People who set out a lit village on the mantel at Christmas want a new building for it: a three-storey Victorian brick police station, hollow, glowing through its windows, with the look and hardness of painted ceramic. It stands among other houses of its kind, seen from the front and both sides, and burns for whole evenings in a heated room. It is a middle-priced collectable and no toy.

The light is a safety-listed mains set, bought complete. It clips from outside into a round 25.4 mm hole in a wall about 5 mm thick, where its 32 mm flange lies on the outer face. Its E12 bulb (120 V, 6 W) is 22 mm wide and reaches 68 mm in from that face. The owner fits it without tools, and the cord should stay out of sight. People will lift the house by whatever sticks out, sometimes while it is lit, and their hand must not land on the bulb.

The maker is a plastics moulder with a paint shop. It has no kiln, and its steel tools must be drawn straight out of every hollow.

| Target | Limit |
|---|---|
| Made in a year | 20,000 |
| Height | 160 to 200 mm |
| Plot, over everything but the cord | 175 × 175 mm |
| Lit windows on the front, and on each side | 8 or more |
| Bulb glass to any part of the house | 10 mm or more |
| Outside surface in a 25 °C room | 60 °C at most |
| Push to fit the light | 30 N at most |
| Straight pull on the light without release | holds 20 N |
| Widest opening underneath | 25 mm |
| Upward pull on any part a hand can grip | holds 20 N |

---

## What the mantel and the bulb ask for

The house has to be a thin-walled box with room for a 68 mm lamp, pierced on three sides, closed below and detailed all over. Heat is mild on average, though hot spots remain to be measured. The outside measures about 0.08 m², so at 10 W/m²K the 6 W bulb warms it by 6 / (10 × 0.08) = 7.5 K on average. The harder loads come from hands: a push and a pull at the lamp, and 20 N on any tower or chimney.

With no kiln, ceramic is out. ABS would survive the heat, but it is light (about 1.05 g/cm³) and feels like a toy. Mineral-filled melamine is denser, white, hard and paintable, and it doesn't melt. It is also brittle, as ceramic is, so a dropped house may break; the buyer has yet to be asked whether that will do.

## A hollow that a steel core can leave

The walls measure 112 mm front to back and 126 mm across, and stand 138.5 mm high. There are three ways to get the core out.

- **Open bottom, roof in one with the walls.** This saves a joint, but leaves an opening over 100 mm wide under the bulb, where 25 mm is allowed.
- **Two halves.** The seam would run up through brickwork, bands and plinth in plain view.
- **Open top with a separate roof.** The joint lies under the roof's rim, and the floor can stay.

I take the third. The core tapers by 0.6° a side, so the walls grow from 3.5 mm at the top to 4.8 mm at the floor. The floor is 4 mm thick and sits 13 mm above the table inside a skirt about 4 mm thick. It has twelve holes of 5.8 mm, because a single 20 mm hole, with the same area for air, would let a finger up to the bulb.

## Brickwork that four slides can release

One slide forms the outside of each wall, so all relief must leave square to its own wall. Bricks stand 0.6 mm proud with 30° flanks, and window frames 2.6 mm proud with 8° flanks. The slides also form the windows, which narrow slightly inward.

Each side has nine openings in four frames, and the front has eleven in five. They are 5.8 mm wide, with pointed heads. The rear has a door but no windows. Steps and plinth are cored from below, as the lowest step would otherwise be a lump 18.5 mm deep.

## Where the lamp goes

The hole is in the rear wall, beside the door, 44 mm above the table, so the cord leaves behind the house and can be kept out of sight. The taper makes the wall 4.5 mm thick there, and the bricks bring it to 5.1 mm, which suits the clip. The glass clears the floor by 44 − 11 − 17 = 16 mm and every other part of the house by more. It ends near the middle of the room, so light reaches all three pierced walls. The inside stays unpainted, because bare white scatters the light.

The clip's tails stand 12.6 mm out from the wall and the back steps 18.5 mm. The house can therefore be pushed against a chimney breast without crushing the holder.

## Push in, stay in

The set's holder has two spring wings of steel strip, 8 × 0.6 mm, free over 22 mm. Each gives 3EI/L³, about 8 N/mm. Clipped in, each is still bent 1.5 mm and presses with 12 N on a 45° shoulder behind the wall.

Without any friction, it takes 2 × 12 × tan 45° = 24 N to pull the holder out. At a friction of 0.3 it takes about 45 N. Going in, the wings bend 2.7 mm over an 11° slope. At the same friction that needs 2 × 21 × tan(11° + 17°), about 22 N, and more while the hole's edge presses nearer the wings' roots, where they are stiffer. At 13 mm from the roots a wing gives 8 × (22/13)³ = 39 N/mm, is bent 0.95 mm and slopes 8°, so the push reaches 2 × 37 × tan(8° + 17°), about 35 N. Pinching the tails frees the holder for a change of bulb, and must ease it in as well, so a leaflet in the box tells the owner to pinch them while pushing.

## Turrets that glow

Two corner turrets with spires carry the outline up to 178 mm. Moulding them with the walls fails at the middle window of each: it faces along the diagonal, on the parting between two slides. So each turret is a separate piece with a right-angled notch that fits round the corner, 84 mm up.

A solid turret would be dark. Mine is hollow and open at the top for its core, and the spire closes it. To light it, the corner of the wall behind is cut back 7.5 mm on each face from 108 mm up. The shell's core forms this gap as it leaves upward.

## Roof and chimney

The roof is a flat deck, 3.5 mm thick, inside a rim, with a tiled hip of 47 × 91 mm rising about 24 mm. The hip is hollow below, so its slopes are 3.5 mm thick too. A plug under the rim drops into the shell with 0.5 mm of play a side and an 8° lead-in.

The chimney leans on the hip and has solid pots. An 8 mm hole in the deck joins its hollow to the room, so no air is sealed in.

## Five tools, one colour each

At 20,000 houses a year, with two turrets and two spires in each, five steel tools are well used. Whether a middle price bears them must be worked out before they are ordered.

| Piece | Tool | What it asks of the shape |
|---|---|---|
| Shell | bottom plate, core from above, four slides | drafted relief, open top |
| Roof | two halves | tiles that release straight up |
| Chimney | core from below, slides | grooves square to their faces |
| Turret | core from above, slides for windows and notch | hollow that widens upward |
| Spire | two halves | parting at the widest line of the eaves |

Each piece is sprayed in one colour, with glue faces masked. That avoids masking lines between colours, but frames, doors and snow share the colour of their piece.

The light set is bought whole: holder, clip, cord, thumbwheel switch and fused, polarised plug. The E12 bulb is bought too. The house maker never opens a mains part.

## Order of assembly

1. Glue the roof into the shell, then the chimney over its hole.
2. Glue a turret to each front corner.
3. Glue on the spires. They come after the roof because they overhang its corners, with 0.5 mm beneath them.
4. Once the glue has set, hold the shell down and pull each spire and the chimney up with 20 N.
5. Screw in the bulb, test it, and clip the light into the rear wall.

## Check against the brief

| Target | Verdict |
|---|---|
| 20,000 a year | the processes suit it; cost not worked out |
| Height 160 to 200 mm | met: 178 mm |
| Plot 175 × 175 mm | met: 156 mm across the spires, 149 mm over the steps |
| 8 lit windows a face | met: 9 on each side, 11 on the front |
| Glass 10 mm clear | met: 16 mm at the floor |
| 60 °C outside | to be tested: about 33 °C on average, but hot spots are not worked out and must be measured over a whole evening before release |
| Push of 30 N | missed unless pinched: 35 N at a friction of 0.3, and 60 N at 0.6; to be tested with the tails pinched |
| Pull of 20 N on the light | to be tested on the supplied set: 24 N worked out without friction |
| Opening of 25 mm below | met: 5.9 mm, at the wider end of the drafted holes |
| Lift of 20 N | to be tested: a spire has about 110 mm² of glue face, so 0.18 MPa on average; to be pulled warm from the lamp too |

The weak spots are known. Turrets and chimney are butt-glued without pegs, so the joints depend on careful placing and clean faces. A bad one could drop the house from a hand, so both spires and the chimney of every house are pulled up with 20 N before packing, which also loads the joints below them. The turret windows get mostly scattered light and will be dimmer than the rest. And the house is melamine: it aims at the look of ceramic, not the substance, and is softer than a fired glaze. The buyer must judge look and hardness on a painted, lit sample; if the single colours fail, snow, doors and frames need a second, masked spray.

Two tests on the supplied set must be settled before the first sale: the push with the tails pinched, and the 20 N pull on the light. Unpinched, the push stays over its limit. Unless the buyer agrees that pinching may be required, a listed set with softer wings and a steeper shoulder must be found.

design.py (build123d, millimetres) builds the pieces and their assembly, and ends with product, the parts list, where each made piece names the folder of its shop programs. Its other words: bodies: what moves as one, the first standing still; joins: how the copies of a body hold; joints: a tree, each at 0 in the pose drawn; after: joints that move first; holds_by: the pair that keeps a setting, or hand, or load; flexible: thin and springy; cables: drawn only; order: each copy with the way it comes from, and how far; show: about six seconds of the product at work; comes_out: pulls right out; flexes: a piece that bends as the hinge; bends: pressed aside as the other moves; yearly: how many are made in a year; spec: the ratings, loads, sizes and flows of such a product.

FILE: design.py
"""Lighted village building: a brick police station with a clip-in mains lamp."""
import math
from itertools import pairwise

from build123d import *


BODY = "melamine"

# Shell: the front is at +x, the rear at -x
LENGTH, WIDTH, EAVES = 112, 126, 138.5
WALL, CORE_DRAFT = 3.5, 0.6  # at the top
FOOT, SKIRT, FLOOR = 13, 4, 4  # the plinth is a skirt round a raised floor
DRAIN, DRAIN_PITCH = 5.8, 10  # twelve holes in the floor, too small for a finger
PLINTH = 17
BANDS, BAND, BAND_OUT = (88, 103, 133.5), 5, 2
BEAD, BEAD_OUT = 1.5, 1.2  # the lower edge of the top band
BRICK, COURSE, JOINT, RELIEF = 8, 3.4, 0.3, 0.6
STONE_X, STONE_Z, HEADER, HEADERS = -44, 78, 3.2, 5  # one square stone among the bricks, and two rows of short bricks beside it
LIGHT, LIGHT_PITCH, SILL, LINTEL, FRAME_OUT = 5.8, 10, 5.5, 7, 2.6
SIDE_WINDOWS = [(-27.5, 28.5, 26.5, 3), (20, 28.5, 26, 2), (20, 62, 26, 2), (-17, 109, 22.5, 2)]  # along, sill, height, lights
FRONT_WINDOWS = [(y, z, 26, 2) for y in (-34, 34) for z in (28.5, 58)] + [(0, 109, 22.5, 3)]
DOOR_Y, DOOR_W, DOOR_TOP, JAMB, RAIL_Z = -40, 27, 66, 4.5, 39
STEP_W, STEP_RISE, STEP_OUT = 31, 5, (18.5, 13, 7.5)
LAMP_Y, LAMP_Z, LAMP_HOLE = 8, 44, 25.4  # the one-inch hole of clip-in light sets
LAMP_WALL = RELIEF + WALL + (EAVES - LAMP_Z) * math.tan(math.radians(CORE_DRAFT))
GAP_Z, GAP = 108, 7.5  # each front corner is open from here up, to light its turret

# Roof: a lid, so that a steel core can leave the shell
DECK_Z, DECK, RIM_TOP, RIM, GLUE = 136, 3.5, 142, 7, 0.15
ROOF_PLAY, ROOF_LEAD = 0.5, 8  # of its plug in the shell: a side, and degrees of lead-in
HIP_X, HIP_W, HIP_L, HIP_H = -15.5, 47, 91, 24.5
RIDGE = HIP_L - HIP_W
TILE, TILE_ROWS, TILE_OUT = 8.5, 6, 0.7
ROLL, ROLL_SWELL, ROLL_TILES = 2.5, 0.6, 3  # half-round tiles on the hips and the ridge

# Chimney
CHIMNEY_X, STACK_L, STACK_W, FLARE = 16, 37, 16, 6.5
FLARE_H, STACK_H, CAP_H, CAP_OUT, SLAB_H = 4.5, 18, 8.5, 2, 3
POT, POT_H, POT_PITCH, FLUE_WALL = 8.6, 7, 9, 3

# Turrets and spires
TURRET_Z, TURRET_IN = 84, 1
CORBEL_R, CORBEL_H, SHAFT_R, SHAFT_TOP = 12, 10, 10, 38
LEDGE_R, LEDGE_H, STAGE_R, TURRET_H = 14.5, 5.5, 13, 60
SPIRE_R, SPIRE_H, SPIRE_EAVE, SPIRE_SEAT = 16.5, 35.5, 4.5, 1.5

# Light set: bought whole and safety-listed, with holder, clip, switch and plug on the cord.
# It is drawn clipped in as in use; z runs into the building from the face of the bricks
E12, E12_PITCH = 12, 2.54  # candelabra screw with the round Edison thread, IEC 60061 E12
HOLDER_D, MOUTH, TAIL, NECK = 16.4, 32, -9, 2.5
SPIGOT_D, SPIGOT_L, FLANGE_D, FLANGE_T = 25, 10, 32, 2  # the spigot fills the one-inch hole, and the flange lies on the bricks
CLIP_W, CLIP_T, CLIP_ROOT, CLIP_TAIL, BARB = 8, 0.6, 27, -12, 1.5
CLIP_SET, BITE = 1.5, 0.3  # a free wing stands CLIP_SET further out than it sits, and presses with 12 N; springs are drawn BITE into what they press
WING_X, COLLAR_D, PINCH = 9.6, 23.5, 5  # the wings are rooted in the collar, and pinched by PINCH degrees
CORD_W, CORD_T, CORD_Z = 5.6, 2.9, -5.5  # SPT-1 18/2
CORE_D = CORD_W / 2
STRIP, STRIP_W, SOCKET_FLOOR, POST = 0.4, 3, 2, 3
BULB_Z, BULB_D, BULB_L, BULB_CAP = 14, 22, 54, 16
SWITCH_L, SWITCH_W, SWITCH_H, WHEEL_D, WHEEL_Y, WHEEL_Z = 35, 18, 14, 15, 4, 9
PLUG_W, PLUG_D, PLUG_L, PLUG_RELIEF, PLUG_CORD = 23, 14, 20, 15, 40
SWITCH_AT, PLUG_AT = Vector(-10, 105, 0), Vector(115, 105, PLUG_D / 2)

UP = (Align.CENTER, Align.CENTER, Align.MIN)
NEAR = Plane((0, -WIDTH / 2, 0), (1, 0, 0), (0, -1, 0))
FAR = Plane((0, WIDTH / 2, 0), (-1, 0, 0), (0, 1, 0))
FRONT = Plane((LENGTH / 2, 0, 0), (0, 1, 0), (1, 0, 0))
REAR = Plane((-LENGTH / 2, 0, 0), (0, -1, 0), (-1, 0, 0))
LAMP = Plane((-LENGTH / 2 - RELIEF, LAMP_Y, LAMP_Z), (0, 1, 0), (1, 0, 0))


def block(u, width, low, high, proud, draft):
    """A block of relief centred on u, from low to high, that stands proud of z = 0 with drafted flanks."""
    lean, height = proud * math.tan(math.radians(draft)), high - low
    return Solid.make_wedge(width, proud, height, lean, lean, width - lean, height - lean, Plane((u - width / 2, high, 0), (1, 0, 0), (0, -1, 0)))


def course(start, end, low, high, row, pitch=BRICK, proud=RELIEF, draft=30):
    """One course of bricks or tiles; odd rows break joint."""
    joints = [u for i in range(-9, 9) if start + 2.5 < (u := (i + row % 2 / 2) * pitch) < end - 2.5]
    return [block((a + b) / 2, b - a - JOINT, low + JOINT / 2, high - JOINT / 2, proud, draft) for a, b in pairwise([start, *joints, end]) if b - a > 2.5]


def brickwork(length, bare):
    """The bricks of one wall, less the bare places (centre, width, low, high)."""
    bricks = []
    for low, high in zip((PLINTH, *(z + BAND for z in BANDS)), BANDS):
        rows = round((high - low) / COURSE)
        for row, (z0, z1) in enumerate(pairwise(low + (high - low) * k / rows for k in range(rows + 1))):
            ends = [u + side * w / 2 for u, w, a, b in sorted(bare) if a < (z0 + z1) / 2 < b for side in (-1, 1)]
            for start, end in zip([-length / 2, *ends[1::2]], [*ends[::2], length / 2]):
                bricks += course(start, end, z0, z1, row)
    return bricks


def window_frame(height, lights):
    width = lights * LIGHT_PITCH + 5
    with BuildPart() as frame:
        add([block(0, width + 5, low, high, FRAME_OUT, 8) for low, high in ((0, SILL), (height - LINTEL, height))])
        fillet(frame.edges().group_by(Axis.Z)[-1], 0.6)
        add(block(0, width, 1, height - 1, FRAME_OUT - 0.7, 8))
    return frame.part


def window_lights(height, lights):
    """The pointed openings of one frame."""
    half, sill, spring = LIGHT / 2, SILL + 0.3, height - LINTEL - 0.5
    with BuildPart() as openings:
        with BuildSketch():
            with GridLocations(LIGHT_PITCH, 0, lights, 1):
                Polygon((-half, sill), (half, sill), (half, spring), (0, spring + 4), (-half, spring), align=None)
        extrude(amount=FRAME_OUT + 2 * WALL, taper=1.5)
    return Location((0, 0, FRAME_OUT), (0, 180, 0)) * openings.part


def doorway():
    """Steps, a door with a lock rail, jambs with blocks, and a lintel."""
    sill, jambs = 3 * STEP_RISE, (JAMB / 2 - DOOR_W / 2, DOOR_W / 2 - JAMB / 2)
    with BuildPart() as door:
        add([block(0, STEP_W, -2, k * STEP_RISE + 0.3, out, 1.5) for k, out in enumerate(STEP_OUT, 1)])
        fillet(door.edges().filter_by(Axis.X).filter_by(lambda e: e.center().Z > 1 and not e.is_interior), 1)
        add(block(0, DOOR_W - JAMB, RAIL_Z - 2, RAIL_Z + 2, 1.5, 15))
        add([block(u, JAMB, sill, DOOR_TOP + 1, 2.3, 8) for u in jambs])
        add([block(u, JAMB + 2, RAIL_Z - 5.5, RAIL_Z + 5.5, 3.4, 12) for u in jambs])
        with BuildSketch():
            end = DOOR_W / 2 + 2
            Polygon((-end, DOOR_TOP - 2), (end, DOOR_TOP - 2), (end, DOOR_TOP + 3), (0, DOOR_TOP + 7), (-end, DOOR_TOP + 3), align=None)
        extrude(amount=4.5, taper=8)
        split(bisect_by=Plane.ZX)
    return door.part


def plinth():
    """Flared, with a foot that wanders like drifted snow."""
    x, y = LENGTH / 2 + 0.8, WIDTH / 2 + 0.8
    with BuildPart() as snow:
        with BuildSketch():
            with BuildLine():
                Spline((-62, -69), (-45, -70), (-28, -70.5))
                Spline((-28, -70.5), (-21, -68), (2, -66.5), (15, -67.5), (24, -70.5), (40, -70.5), (62, -69))
                Spline((62, -69), (63, -35), (61.5, 0), (63, 35), (62, 69))
                Spline((62, 69), (30, 70.5), (0, 67.5), (-30, 70), (-62, 69))
                Spline((-62, 69), (-65, 59), (-64, 42), (-66.5, 13), (-66, -16), (-64, -55), (-62, -69))
            make_face()
        with BuildSketch(Plane.XY.offset(PLINTH)):
            Polygon((-x, -y), (-39, -y - 0.4), (x, -y), (x, y), (-x, y), align=None)
        loft(ruled=True)
        fillet(snow.edges().filter_by(lambda e: 1 < e.center().Z < PLINTH - 1 and abs(e.center().X) > x), 1.5)
    return snow.part


def drift_line():
    """The groove in the plinth where two drifts overlap."""
    line = [(-39, PLINTH - 1), (-37, 12), (-32, 9), (-31.5, 4.5), (-29.5, 1)]
    with BuildPart() as groove:
        with BuildSketch(Plane.XZ):
            Polygon(*line, *((u + 0.9, z + 0.4) for u, z in reversed(line)), align=None)
        extrude(amount=WIDTH)
        add(Pos(0, 0.4) * plinth(), mode=Mode.SUBTRACT)
    return groove.part


def turret_seat():
    """The turret's outline on a wall whose corner is at x = 0: no relief stands here."""
    flat = math.cos(math.radians(30)) / math.cos(math.radians(15))
    steps = [(6, 0), (CORBEL_R, 4), (CORBEL_R, CORBEL_H), (SHAFT_R, CORBEL_H), (SHAFT_R, SHAFT_TOP - 1), (LEDGE_R * flat, SHAFT_TOP - 1),
             (LEDGE_R * flat, SHAFT_TOP + LEDGE_H), (STAGE_R * flat, SHAFT_TOP + LEDGE_H), (STAGE_R * flat, TURRET_H)]
    with BuildPart() as seat:
        with BuildSketch():
            with Locations((0, TURRET_Z)):
                Polygon((3, 0), (3, TURRET_H), *((-r - TURRET_IN - GLUE, z) for r, z in reversed(steps)), align=None)
        extrude(amount=3)
    return seat.part


def shell_room():
    # The room, and the gaps that open it into the turrets
    gap = [(-1, -1), (GAP, -1), (GAP, 1), (2 * GAP - 1, GAP), (GAP, 2 * GAP - 1), (1, GAP), (-1, GAP)]
    with BuildPart() as room:
        with BuildSketch():
            Rectangle(LENGTH - 2 * WALL, WIDTH - 2 * WALL)
        extrude(amount=EAVES - FOOT - FLOOR, taper=CORE_DRAFT)
        fillet(room.edges().filter_by(lambda e: e.center().Z > 1), 2)
        with BuildSketch():
            Polygon(*((LENGTH / 2 - u, WIDTH / 2 - v) for u, v in gap), align=None)
            mirror(about=Plane.XZ)
        extrude(amount=EAVES - GAP_Z, taper=CORE_DRAFT)
        Box(LENGTH, WIDTH, EAVES, align=UP, mode=Mode.INTERSECT)
    return Location((0, 0, EAVES), (180, 0, 0)) * room.part


def shell_underside():
    # The hollow that follows the plinth and the steps, and the drain holes
    with BuildPart() as under:
        add(plinth())
        scale(by=1 - 2 * SKIRT / WIDTH, about=(0, 0, 0))
        split(bisect_by=Plane.XY.offset(FOOT), keep=Keep.BOTTOM)
        with GridLocations(DRAIN_PITCH, DRAIN_PITCH, 4, 3):
            Cone(DRAIN / 2 + 0.2, DRAIN / 2, FOOT + FLOOR, align=UP)
        for door in (REAR * Pos(-DOOR_Y, 0), FRONT):
            for z, width, out in ((0, STEP_W - 2 * SKIRT, STEP_OUT[0]), (2 * STEP_RISE + 1, STEP_W - 2 * SKIRT - 1, STEP_OUT[2] - 1)):
                with BuildSketch(door * Pos(0, z, -SKIRT - 1) * Rot(X=90)):
                    Rectangle(width, out, align=(Align.CENTER, Align.MIN))
            loft()
    return under.part


def make_shell():
    far_windows = [(-u, *rest) for u, *rest in SIDE_WINDOWS]
    patch = HEADERS * HEADER
    walls = [(NEAR, LENGTH, SIDE_WINDOWS, [(STONE_X + patch / 2, BRICK + patch, STONE_Z, STONE_Z + 2 * COURSE)]), (FAR, LENGTH, far_windows, []),
             (FRONT, WIDTH, FRONT_WINDOWS, [(0, DOOR_W, 0, DOOR_TOP + 3)]), (REAR, WIDTH, [], [(-DOOR_Y, DOOR_W, 0, DOOR_TOP + 3)])]
    with BuildPart() as shell:
        for z, height, out in (*((z, BAND, BAND_OUT) for z in BANDS[:2]), (BANDS[2], 2 * BEAD, BEAD_OUT), (BANDS[2] + BEAD, BAND - BEAD, BAND_OUT)):
            with BuildPart():
                with Locations((0, 0, z)):
                    Box(LENGTH + 2 * out, WIDTH + 2 * out, height, align=UP)
                fillet(edges(), min(out, height / 2) - 0.2)
        Box(LENGTH, WIDTH, EAVES, align=UP)
        add(plinth())
        add(drift_line(), mode=Mode.SUBTRACT)
        add([REAR * Pos(-DOOR_Y, 0) * doorway(), FRONT * doorway()])
        with Locations(REAR * Pos(-DOOR_Y, DOOR_TOP + 11)):  # globe lantern
            Sphere(5.5, rotation=(90, 0, 0))
            with Locations((0, 6.5)):
                Sphere(3, rotation=(90, 0, 0))
        with Locations(FRONT * Pos(0, DOOR_TOP - 13)):  # wreath
            Torus(5, 1.8)
        add(FRONT * block(0, DOOR_W + 5, DOOR_TOP + 9, DOOR_TOP + 19, 2, 15))  # signboard
        add([wall * Pos(u, z) * window_frame(h, n) for wall, _, windows, _ in walls for u, z, h, n in windows])
        add([shell_room(), shell_underside()], mode=Mode.SUBTRACT)
        add([wall * Pos(u, z) * window_lights(h, n) for wall, _, windows, _ in walls for u, z, h, n in windows], mode=Mode.SUBTRACT)
        bricks = [NEAR * block(STONE_X, BRICK - JOINT, STONE_Z, STONE_Z + 2 * COURSE - JOINT, RELIEF, 30)]
        for row in range(2):
            place = NEAR * Pos(STONE_X + BRICK / 2, STONE_Z - JOINT / 2 + row * COURSE)
            bricks += [place * brick for brick in course(0, patch, 0, COURSE, row + 1, HEADER)]
        for wall, length, windows, doors in walls:
            frames = [(u, n * LIGHT_PITCH + 4, z, z + h) for u, z, h, n in windows]
            bricks += [wall * brick for brick in brickwork(length, frames + doors)]
        add(bricks)
        right, left = turret_seat(), mirror(turret_seat(), Plane.YZ, mode=Mode.PRIVATE)
        cuts = [NEAR * Pos(LENGTH / 2, 0) * right, FRONT * Pos(WIDTH / 2, 0) * right, FRONT * Pos(-WIDTH / 2, 0) * left, FAR * Pos(-LENGTH / 2, 0) * left]
        add([*cuts, LAMP * Solid.make_cone(LAMP_HOLE / 2 + 0.06, LAMP_HOLE / 2, LAMP_WALL + 0.5)], mode=Mode.SUBTRACT)
    return shell.part


def hip(inset=0):
    """The hipped roof on z = 0, its slopes moved in by inset."""
    with BuildPart() as body:
        with BuildSketch(Plane.XZ):
            Polygon((-HIP_W / 2, 0), (HIP_W / 2, 0), (0, HIP_H), align=None)
        extrude(amount=HIP_L / 2, both=True)
        with BuildSketch(Plane.YZ):
            Polygon((-HIP_L / 2, 0), (HIP_L / 2, 0), (RIDGE / 2, HIP_H), (-RIDGE / 2, HIP_H), align=None)
        extrude(amount=HIP_W, both=True, mode=Mode.INTERSECT)
    return Pos(HIP_X, 0, -inset * math.hypot(HIP_H, HIP_W / 2) / (HIP_W / 2)) * body.part


def hip_rolls():
    """Half-round tiles up each hip and a roll along the ridge, sunk to their widest line so that they leave the mould."""
    length, sunk = math.hypot(HIP_W / 2, HIP_W / 2, HIP_H), 1.1 * ROLL
    with BuildPart() as tiles:
        with BuildSketch(Plane.XZ):
            with BuildLine():
                Polyline((ROLL - 0.2, length), (0, length), (0, 0), (ROLL - 0.2, 0))
                for low, high in pairwise(length * k / ROLL_TILES for k in range(ROLL_TILES + 1)):
                    ThreePointArc((ROLL - 0.2, low), (ROLL + ROLL_SWELL, (low + high) / 2), (ROLL - 0.2, high))
            make_face()
        revolve()
    with BuildPart() as rolls:
        with Locations((0, 0, HIP_H - sunk)):
            Cylinder(ROLL - 0.1, RIDGE, rotation=(90, 0, -90))
        for v in (-1, 1):
            head = Vector(0, v * RIDGE / 2, HIP_H - sunk)
            with Locations(head):
                Sphere(ROLL)
            add([Plane(head, z_dir=(u * HIP_W / 2, v * HIP_W / 2, -HIP_H)) * tiles.part for u in (-1, 1)])
        split(bisect_by=Plane.XY)
    return Pos(HIP_X, 0) * rolls.part


def make_roof():
    """Its origin is the middle of the deck's top face."""
    seat, top, run, inset = EAVES - DECK_Z, RIM_TOP - DECK_Z, HIP_W / 2, WALL + ROOF_PLAY
    slope, pitch = math.hypot(run, HIP_H), math.degrees(math.atan2(HIP_H, run))
    with BuildPart() as roof:
        with BuildSketch(Plane.XY.offset(seat)):
            Rectangle(LENGTH - 2 * ROOF_PLAY, WIDTH - 2 * ROOF_PLAY)
        extrude(amount=top - seat, taper=2)
        with BuildSketch(-Plane.XY.offset(seat)):  # plug that drops into the shell
            RectangleRounded(LENGTH - 2 * inset, WIDTH - 2 * inset, 2)
        extrude(amount=seat + DECK, taper=ROOF_LEAD)
        with Locations(Location((0, 0, top), (180, 0, 0))):
            add(block(0, LENGTH - 2 * RIM, RIM - WIDTH / 2, WIDTH / 2 - RIM, top, 15), mode=Mode.SUBTRACT)
        fillet(roof.edges().group_by(Axis.Z)[-1], 1.5)
        with BuildPart():
            add(hip())
            fillet(edges().group_by(Axis.Z)[1] + edges().group_by(Axis.Z)[-1], ROLL + 1)
        add(hip_rolls())
        tiles = []
        for turn, reach, eave in ((0, HIP_L / 2, HIP_W), (90, run, HIP_L), (180, HIP_L / 2, HIP_W), (270, run, HIP_L)):
            face = Pos(HIP_X, 0) * Rot(Z=turn) * Pos(0, -reach) * Rot(X=pitch)
            for row, (low, high) in enumerate(pairwise(0.2 + (slope - 4) * k / TILE_ROWS for k in range(TILE_ROWS + 1))):
                half = eave / 2 - run * high / slope - 1
                tiles += [face * tile for tile in course(-half, half, low, high, row, TILE, TILE_OUT, pitch + 2)]
        add(tiles)
        with BuildSketch() as patch:  # snow
            with BuildLine():
                Spline((-46, 29), (-43.5, 18), (-43, 3), (-37, 0), (-30, 10), (-29, 26), (-37, 32), periodic=True)
            make_face()
        for z, size, x in ((3.5, 0.85, 0.7), (6, 0.62, 1.7), (7, 0.3, 3)):
            with BuildSketch(Plane.XY.offset(z)):
                with Locations((x, 0)):
                    add(scale(patch.sketch, size, about=(-36, 19, 0), mode=Mode.PRIVATE))
        loft()
        add(hip(DECK), mode=Mode.SUBTRACT)
        with Locations((CHIMNEY_X, 0, -DECK)):  # chimney vent, wider at the top, where its pin leaves
            Cone(4, 4.2, DECK, align=UP, mode=Mode.SUBTRACT)
    return roof.part


def chimney_room():
    # The flue, and the room of the hip that the chimney leans on
    with BuildPart() as room:
        with BuildSketch():
            RectangleRounded(STACK_L - 2 * FLUE_WALL, STACK_W - 2 * FLUE_WALL, 2)
        extrude(amount=STACK_H + CAP_H, taper=1)
        add(Pos(-CHIMNEY_X, 0) * hip(-TILE_OUT - GLUE))
        with BuildSketch():
            with Locations((HIP_X - CHIMNEY_X, 0)):
                Rectangle(HIP_W, HIP_L)
        extrude(amount=2)
    return room.part


def make_chimney():
    """A flared foot, a panelled stack, a cap and four notched pots."""
    top = STACK_H + CAP_H
    with BuildPart() as chimney:
        with Locations((0, 0, STACK_H)):
            Box(STACK_L + 2 * CAP_OUT, STACK_W + 2 * CAP_OUT, CAP_H, align=UP)
        fillet(chimney.edges(), 2.5)
        Box(STACK_L, STACK_W, STACK_H + 1, align=UP)
        for z, out in ((0, FLARE), (0.8, FLARE), (FLARE_H, 0)):
            with BuildSketch(Plane.XY.offset(z)):
                Rectangle(STACK_L + 2 * out, STACK_W + 2 * out)
        loft(ruled=True)
        with BuildSketch(Plane.XY.offset(FLARE_H + 0.5)):  # grooves between the panels
            with GridLocations(POT_PITCH + 0.8, STACK_W, 3, 2):
                Circle(0.8)
        extrude(amount=STACK_H - FLARE_H - 0.5, mode=Mode.SUBTRACT)
        with BuildSketch(Plane.XY.offset(top)):
            RectangleRounded(STACK_L + CAP_OUT - 3, STACK_W - 1.5, 1.5)
        extrude(amount=SLAB_H, taper=5)
        with BuildPart(mode=Mode.PRIVATE) as pot:
            Cone(POT / 2, POT / 2 - 0.5, POT_H, align=UP)
            fillet(pot.edges().group_by(Axis.Z)[-1], 1.8)
            with BuildSketch(Plane.XZ):
                Polygon((-0.6, POT_H - 3), (0.6, POT_H - 3), (1.3, POT_H), (-1.3, POT_H), align=None)
            extrude(amount=POT, both=True, mode=Mode.SUBTRACT)
        with Locations((0, 0, top + SLAB_H)):
            with GridLocations(POT_PITCH, 0, 4, 1):
                add(pot.part)
        add(chimney_room(), mode=Mode.SUBTRACT)
    return chimney.part


def turret_room():
    # The hollow
    with BuildPart() as room:
        with BuildSketch(Plane.XZ):
            Polygon((0, 5), (4, 5), (SHAFT_R - 3.8, 8), (SHAFT_R - 3.2, SHAFT_TOP + 1), (STAGE_R - 4.5, SHAFT_TOP + 4), (STAGE_R - 4.2, TURRET_H), (0, TURRET_H), align=None)
        revolve()
    return room.part


def turret_notch():
    # The corner of the building
    return Pos(TURRET_IN * math.sqrt(2), 0) * Rot(Z=135) * Solid.make_box(60, 60, TURRET_H)

def make_turret():
    """+x points away from the corner."""
    rows = round((SHAFT_TOP - CORBEL_H) / COURSE)
    beds = [CORBEL_H + (SHAFT_TOP - CORBEL_H) * k / rows for k in range(rows + 1)]
    root, flat = SHAFT_R - RELIEF, STAGE_R * math.cos(math.radians(30))
    with BuildPart() as turret:
        with BuildSketch(Plane.XZ):
            with BuildLine():
                Polyline((root, SHAFT_TOP), (0, SHAFT_TOP), (0, 0), (5, 0), (CORBEL_R - 1.5, 4))
                ThreePointArc((CORBEL_R - 1.5, 4), (CORBEL_R, 7), (root, CORBEL_H))
                for low, high in pairwise(beds):
                    ThreePointArc((root, low), (SHAFT_R, (low + high) / 2), (root, high))
            make_face()
        revolve()
        for row, (low, high) in enumerate(pairwise(beds)):
            with BuildSketch(Plane.XY.offset(low)):
                with PolarLocations(SHAFT_R + 0.1, 5 + row % 2, -80 - 20 * (row % 2), 200 + 40 * (row % 2)):
                    Polygon((-RELIEF, 0), (0, -0.8), (RELIEF, 0), (0, 0.8), align=None)
            extrude(amount=high - low, mode=Mode.SUBTRACT)
        for z, r in ((-1, SHAFT_R + 1.8), (1, SHAFT_R + 2.4), (1.4, LEDGE_R - 0.5), (2.4, LEDGE_R), (LEDGE_H - 1.5, LEDGE_R),
                     (LEDGE_H, STAGE_R), (TURRET_H - SHAFT_TOP, STAGE_R)):
            with BuildSketch(Plane.XY.offset(SHAFT_TOP + z)):
                RegularPolygon(r, 6, rotation=30)
                fillet(vertices(), 1.5)
        loft(ruled=True)
        low = SHAFT_TOP + LEDGE_H + 0.5
        for turn in (-60, 0, 60):
            face = Rot(Z=turn) * Plane.YZ.offset(flat).location
            add([face * block(0, 8.6, low + 1, low + 11, 0.8, 32), *(face * block(0, 10, z, z + 3.2, 1.1, 32) for z in (low, low + 8.8))])
            slit = face * Location((0, 0, 1), (0, 180 + turn / 2, 0)) * Pos(0, 0, -1.5)  # slanted the way its slide draws
            add(slit * block(0, 3.3, low + 2.3, low + 9.7, 8, 1.5), mode=Mode.SUBTRACT)
        add([turret_room(), turret_notch()], mode=Mode.SUBTRACT)
    return turret.part

def make_spire():
    # A cap, so that a steel core can leave the turret
    foot, neck = Vector(0, SPIRE_R - 1.7, SPIRE_EAVE - 0.7), Vector(0, 1, SPIRE_H - 3)
    with BuildPart() as spire:
        for z, r in ((0, SPIRE_R - 1.5), (SPIRE_EAVE / 2, SPIRE_R), (SPIRE_EAVE, SPIRE_R - 0.7)):
            with BuildSketch(Plane.XY.offset(z)):
                RegularPolygon(r, 6, rotation=30)
                fillet(vertices(), 1.5)
        loft(ruled=True)
        for place in (foot, neck):
            with BuildSketch(Plane.XY.offset(place.Z)):
                RegularPolygon(place.Y + 0.5, 6, rotation=30)
        loft()
        with PolarLocations(0, 6):  # hips
            add(Solid.make_cylinder(0.8, (neck - foot).length, Plane(foot, (1, 0, 0), neck - foot)))
        with Locations((0, 0, SPIRE_H - 12)):  # blunt tip
            Cone(4.9, 1, 12, align=UP)
        fillet(spire.edges().sort_by(Axis.Z)[-1], 1.2)
        with BuildSketch():  # seat and hollow
            RegularPolygon(STAGE_R + GLUE, 6, rotation=30)
        extrude(amount=SPIRE_SEAT, mode=Mode.SUBTRACT)
        Cone(STAGE_R - 3, 1.5, SPIRE_H - 12, align=UP, mode=Mode.SUBTRACT)
    return spire.part


def strip(path, radius, thickness, width):
    """A bent strip whose middle follows a path in x and z."""
    with BuildPart() as bent:
        with BuildSketch(Plane.XZ):
            with BuildLine():
                FilletPolyline(*path, radius=radius)
            trace(line_width=thickness)
        extrude(amount=width / 2, both=True)
    return bent.part


def make_clip():
    """One wing: a long lead-in, a 45 degree shoulder that draws the flange onto the wall, and a tail to pinch."""
    seat = math.sqrt(LAMP_HOLE ** 2 - CLIP_W ** 2) / 2 - CLIP_T / math.sqrt(2) + BITE
    return strip([(WING_X, MOUTH - 1), (WING_X, CLIP_ROOT - 0.5), (seat + BARB, LAMP_WALL + BARB), (seat - 0.9, LAMP_WALL - 0.9), (seat + BARB, CLIP_TAIL)],
                 4 * CLIP_T, CLIP_T, CLIP_W)


def make_centre_contact():
    """Crimped to the live core. Its tongue stands 1 higher when free, and the bulb's tip presses it toward the post."""
    x, tip = E12 / 2 - 1.8, BULB_Z + BITE - STRIP / 2
    return strip([(CORE_D / 2, CORD_Z), (x, CORD_Z), (x, tip), (-POST / 2, tip)], 1.2, STRIP, STRIP_W)


def make_side_contact():
    # The screw shell, crimped to the neutral core; its rolled thread is drawn plain
    x, low = -(E12 + STRIP) / 2, BULB_Z + 3
    with BuildPart() as shell:
        add(strip([(-CORE_D / 2, CORD_Z), (x + 0.2, CORD_Z), (x + 0.2, low + 1)], 0.8, STRIP, STRIP_W))
        with Locations((0, 0, low)):
            Cylinder(E12 / 2 + STRIP, MOUTH - NECK - low, align=UP)
            Cylinder(E12 / 2, MOUTH - NECK - low, align=UP, mode=Mode.SUBTRACT)
    return shell.part


def make_holder():
    # The husk, moulded shut round the crimps and the cord's anchorage, which are left undrawn
    r, bore, post = HOLDER_D / 2, E12 / 2 + STRIP, BULB_Z - STRIP
    with BuildPart() as holder:
        with BuildSketch(Plane.XZ):  # flange and spigot
            Polygon((r - 1, -FLANGE_T), (FLANGE_D / 2, -FLANGE_T), (FLANGE_D / 2, 0), (SPIGOT_D / 2, 0), (SPIGOT_D / 2, SPIGOT_L - 2),
                    (SPIGOT_D / 2 - 1.5, SPIGOT_L), (r - 1, SPIGOT_L), align=None)
        revolve()
        Box(FLANGE_D, CLIP_W + 0.6, 2 * SPIGOT_L, mode=Mode.SUBTRACT)  # room for the wings
        with BuildSketch(Plane.XZ):  # husk, collar, and the post that stops the bulb
            Polygon((0, TAIL), (r - 1, TAIL), (r, TAIL + 1), (r, CLIP_ROOT), (COLLAR_D / 2, CLIP_ROOT), (COLLAR_D / 2, MOUTH - 1), (COLLAR_D / 2 - 1, MOUTH),
                    (bore, MOUTH), (bore, SOCKET_FLOOR), (POST / 2, SOCKET_FLOOR), (POST / 2, post), (0, post), align=None)
        revolve()
        with BuildSketch(Plane.XZ.offset(-STRIP_W / 2)):  # the cord's way in
            with Locations((0, CORD_Z)):
                SlotOverall(CORD_W + 0.1, CORD_T)
        extrude(amount=HOLDER_D, mode=Mode.SUBTRACT)
        add([make_clip(), Rot(Z=180) * make_clip(), make_centre_contact(), make_side_contact()], mode=Mode.SUBTRACT)
    return holder.part


def make_bulb_cap():
    # Screw shell, insulator and tip contact as one solid
    with BuildPart() as cap:
        with BuildSketch(Plane.XZ):
            Polygon((0, 0), (1.8, 0), (2.4, 1.2), (4.2, 3), (E12 / 2, 4.5), (E12 / 2, BULB_CAP), (0, BULB_CAP), align=None)
        revolve()
    return cap.part


def make_bulb_glass():
    with BuildPart() as glass:
        with BuildSketch(Plane.XZ):
            with BuildLine():
                neck = Polyline((0, BULB_L), (0, BULB_CAP), (5.6, BULB_CAP), (5.6, BULB_CAP + 3))
                Spline(neck @ 1, (BULB_D / 2, BULB_L - 18), neck @ 0, tangents=((0.4, 1), (0, 1), (-1, 0)))
            make_face()
        revolve()
    return glass.part


def make_switch_housing():
    with BuildPart() as housing:
        Box(SWITCH_L, SWITCH_W, SWITCH_H, align=UP)
        fillet(housing.edges(), 3)
        with Locations((0, WHEEL_Y, WHEEL_Z - 0.2)):
            Cylinder(WHEEL_D / 2 + 0.3, 3.4, align=UP, mode=Mode.SUBTRACT)
            Cylinder(1.5, 3.4, align=UP)
        for side in (-1, 1):  # cord entries
            with BuildSketch(Plane.YZ.offset(side * SWITCH_L / 2)):
                with Locations((0, SWITCH_H / 3)):
                    SlotOverall(2 * CORE_D + 0.2, CORE_D + 0.2)
            extrude(amount=-side * 6, mode=Mode.SUBTRACT)
    return housing.part


def make_switch_wheel():
    """Clicks on, off, on and off in one turn."""
    with BuildPart() as wheel:
        with BuildSketch():
            Circle(WHEEL_D / 2)
            Circle(1.55, mode=Mode.SUBTRACT)
            with PolarLocations(WHEEL_D / 2, 24):
                Circle(0.5, mode=Mode.SUBTRACT)
        extrude(amount=3)
    return wheel.part


def make_plug_body():
    with BuildPart() as plug:
        for z, w, d, round_ in ((0, PLUG_W, PLUG_D, 0.3), (5, PLUG_W, PLUG_D, 0.3), (PLUG_L, CORD_W + 7, CORD_T + 5, 0.4)):
            with BuildSketch(Plane.XY.offset(z)):
                RectangleRounded(w, d, round_ * d)
        loft(ruled=True)
        for k in range(5):  # ribs of the bend relief
            with BuildSketch(Plane.XY.offset(PLUG_L + (k + 0.4) * PLUG_RELIEF / 5)):
                RectangleRounded(CORD_W + 5 - 0.6 * k, CORD_T + 4 - 0.5 * k, (CORD_T + 4 - 0.5 * k) * 0.45)
            extrude(amount=0.6 * PLUG_RELIEF / 5)
        for wide, length in ((2, PLUG_RELIEF), (0, PLUG_RELIEF + PLUG_CORD)):
            with BuildSketch(Plane.XY.offset(PLUG_L - 1)):
                RectangleRounded(CORD_W + wide, CORD_T + wide, (CORD_T + wide) * 0.49)
            extrude(amount=length + 1)
        with Locations((2, PLUG_D / 2, 3)):  # slide over the fuse
            Box(9, 1, 4)
    return plug.part


def make_plug_blades():
    """NEMA 1-15P: the wide blade is the neutral."""
    with BuildPart() as blades:
        for x, wide in ((-6.35, 7.94), (6.35, 6.35)):
            with BuildSketch(Plane.YZ.offset(x)):
                Rectangle(wide, 16.7, align=(Align.CENTER, Align.MAX))
                with Locations((0, -11.7)):
                    Circle(1.6, mode=Mode.SUBTRACT)
            extrude(amount=0.76, both=True)
        chamfer(blades.faces().group_by(Axis.Z)[0].edges(), 0.5)
    return blades.part


def cord(side):
    # One core, live (1) or neutral (-1): from its contact to the switch, and on to the plug; the 1.83 m are drawn short
    off, x, z = side * CORE_D / 2, LAMP.origin.X + CORD_Z, SWITCH_H / 3
    end = SWITCH_L / 2 - 5
    runs = [[((x, LAMP_Y + off, LAMP_Z), (0, 0, -1)), ((x, LAMP_Y + off, LAMP_Z - 13), (0, 0, -1)), ((-69 + off, 40, 2), (0, 1, 0)),
             ((-66 + off, 75, 2), (0.3, 1, 0)), (SWITCH_AT + (-SWITCH_L, -off, z), (1, 0, 0)), (SWITCH_AT + (-end, -off, z), (1, 0, 0))],
            [(SWITCH_AT + (end, -off, z), (1, 0, 0)), (PLUG_AT - (PLUG_L + PLUG_RELIEF + PLUG_CORD, off, 0), (1, 0, 0))]]
    return [{"d": CORE_D, "finish": "white plastic", "through": [["lamp" if tuple(at)[0] == x else "frame", list(at), list(way)] for at, way in run]} for run in runs]


if __name__ == "__main__":
    turret, spire = make_turret(), make_spire()
    corners = [Location((LENGTH / 2 - TURRET_IN, side * (WIDTH / 2 - TURRET_IN), TURRET_Z), (0, 0, side * 45)) for side in (-1, 1)]
    lamp, plug = LAMP.location, Plane(PLUG_AT, (0, -1, 0), (-1, 0, 0)).location
    assembly = Compound(children=[
        Location() * make_shell(),  # Shell-1
        Pos(0, 0, DECK_Z) * make_roof(),  # Roof-1
        Pos(CHIMNEY_X, 0, DECK_Z) * make_chimney(),  # Chimney-1
        *[corner * turret for corner in corners],  # Turret
        *[corner * Pos(0, 0, TURRET_H - SPIRE_SEAT) * spire for corner in corners],  # Spire
        lamp * make_holder(),  # Lamp holder-1
        *[lamp * Rot(Z=turn) * make_clip() for turn in (0, 180)],  # Lamp clip
        lamp * make_centre_contact(),  # Centre contact-1
        lamp * make_side_contact(),  # Side contact-1
        lamp * Pos(0, 0, BULB_Z) * make_bulb_cap(),  # Bulb cap-1
        lamp * Pos(0, 0, BULB_Z) * make_bulb_glass(),  # Bulb glass-1
        Pos(SWITCH_AT) * make_switch_housing(),  # Cord switch housing-1
        Pos(SWITCH_AT + (0, WHEEL_Y, WHEEL_Z)) * make_switch_wheel(),  # Cord switch wheel-1
        plug * make_plug_body(),  # Mains plug body-1
        plug * make_plug_blades(),  # Mains plug blades-1
    ])

BULB = "filament bulb C7 E12, 120 V, 6 W, white"
HOLDER = f"clip-in E12 lamp holder of a listed light set, 120 V, for a {LAMP_HOLE} hole, with a steel clip preloaded {CLIP_SET} a side and the cord moulded in"
SWITCH = "in-line thumbwheel cord switch, 3 A 125 V, single-pole, for SPT-1 cord"
PLUG = "fused light-set plug, polarised 1-15P, 125 V, 3 A fuse behind the live blade, on 1.83 m of SPT-1 18/2"
SOCKET, WINGS = ["Lamp holder-1", "Centre contact-1", "Side contact-1"], {"left wing": "Lamp clip-1", "right wing": "Lamp clip-2"}
PINCHED = dict.fromkeys(WINGS, PINCH)
product = {
    "name": "Lighted village building",
    "yearly": 20000,
    "pieces": {
        "Shell": {"folder": "shell", "material": BODY, "finish": "#7a3532 paint", "inside": "#ece8e0 plastic"},
        "Roof": {"folder": "roof", "material": BODY, "finish": "#3c404e paint"},
        "Chimney": {"folder": "chimney", "material": BODY, "finish": "#b8b6b2 paint"},
        "Turret": {"folder": "turret", "material": BODY, "finish": "#3d5540 paint"},
        "Spire": {"folder": "spire", "material": BODY, "finish": "#7d7c42 paint"},
        "Lamp holder": {"bought": HOLDER, "material": "PA6 V0", "finish": "white plastic", "grams": 11},
        "Lamp clip": {"bought": HOLDER, "material": "stainless spring steel 301", "finish": "stainless steel", "grams": 1.7, "flexible": True},
        "Centre contact": {"bought": HOLDER, "material": "phosphor bronze", "finish": "phosphor bronze", "grams": 0.3, "flexible": True},
        "Side contact": {"bought": HOLDER, "material": "brass", "finish": "brass", "grams": 2,
                         "threads": [{"male": False, "d": E12, "pitch": E12_PITCH, "from": [0, 0, MOUTH - NECK], "to": [0, 0, BULB_Z + 3]}]},
        "Bulb cap": {"bought": BULB, "material": "brass", "finish": "nickel", "grams": 2,
                     "threads": [{"male": True, "d": E12, "pitch": E12_PITCH, "from": [0, 0, BULB_CAP], "to": [0, 0, 4.5]}]},
        "Bulb glass": {"bought": BULB, "material": "glass", "finish": "opal white", "grams": 4},
        "Cord switch housing": {"bought": SWITCH, "material": "pc", "finish": "white plastic", "grams": 7},
        "Cord switch wheel": {"bought": SWITCH, "material": "pc", "finish": "white plastic", "grams": 1},
        "Mains plug body": {"bought": PLUG, "material": "pvc", "finish": "white plastic", "grams": 8},
        "Mains plug blades": {"bought": PLUG, "material": "brass", "finish": "brass", "grams": 3.5},
    },
    "bodies": {"frame": ["Shell-1"], "wheel": ["Cord switch wheel-1"], "bulb": ["Bulb cap-1", "Bulb glass-1"],
               "lamp": SOCKET, **{name: [wing] for name, wing in WINGS.items()}},
    "joins": [["Roof-1", "Shell-1", "glue"], ["Chimney-1", "Roof-1", "glue"],
              *[[f"Turret-{k}", "Shell-1", "glue"] for k in (1, 2)], *[[f"Spire-{k}", f"Turret-{k}", "glue"] for k in (1, 2)]],
    "joints": [{"name": "switch", "type": "hinge", "on": "frame", "moves": "wheel", "at": list(SWITCH_AT + (0, WHEEL_Y, WHEEL_Z)), "axis": [0, 0, 1],
                "holds_by": ["Cord switch wheel-1", "Cord switch housing-1"]},
               {"name": "pull lamp", "type": "slide", "on": "frame", "moves": "lamp", "at": list(LAMP.origin), "axis": [-1, 0, 0], "range": [0, 85],
                "comes_out": True, "after": PINCHED, "holds_by": ["Lamp clip-1", "Shell-1"]},  # the wings' shoulders press behind the wall
               *[{"name": name, "type": "hinge", "on": "lamp", "moves": name, "at": list(LAMP.from_local_coords((side * WING_X, 0, CLIP_ROOT))),
                  "axis": [0, 0, side], "range": [0, PINCH], "flexes": WINGS[name]} for name, side in zip(WINGS, (1, -1))],
               {"name": "unscrew bulb", "type": "screw", "on": "lamp", "moves": "bulb", "at": list(LAMP.origin), "axis": [1, 0, 0], "pitch": E12_PITCH,
                "range": [0, 1620], "comes_out": True, "after": PINCHED | {"pull lamp": 85}}],
    "bends": [["Centre contact-1", "Bulb cap-1"]],
    "cables": cord(1) + cord(-1),  # only the live core is cut in the switch; the neutral runs through whole
    "order": [
        {"put": ["Shell-1"]},
        {"put": ["Roof-1"], "from": [0, 0, 1], "travel": 20},
        {"put": ["Chimney-1"], "from": [0, 0, 1], "travel": 40},
        {"put": ["Turret-1"], "from": [1, -1, 0], "travel": 30},
        {"put": ["Turret-2"], "from": [1, 1, 0], "travel": 30},
        {"put": ["Spire-1", "Spire-2"], "from": [0, 0, 1], "travel": 20},
        {"group": "lamp", "steps": [
            {"put": [*SOCKET, *WINGS.values()]},
            {"put": ["Bulb cap-1", "Bulb glass-1"], "from": [1, 0, 0], "travel": 25}]},
        {"put": ["@lamp"], "from": [-1, 0, 0], "travel": 75},
        # Switch and plug come on the light set's cord
        {"put": ["Cord switch housing-1", "Cord switch wheel-1"], "from": [0, 0, 1], "travel": 20},
        {"put": ["Mains plug body-1", "Mains plug blades-1"], "from": [0, 0, 1], "travel": 20}],
    "show": [{"move": {"switch": 90}, "seconds": 1}, {"light": True, "seconds": 2.5}, {"move": {"switch": 180}, "seconds": 0.5},
             {"light": False, "seconds": 0.5}, {"move": {"switch": 270}, "seconds": 0.5}, {"light": True, "seconds": 1.5}],
    "spec": {"volts": 120, "watts": 6, "size": [None, None, 178]},
}
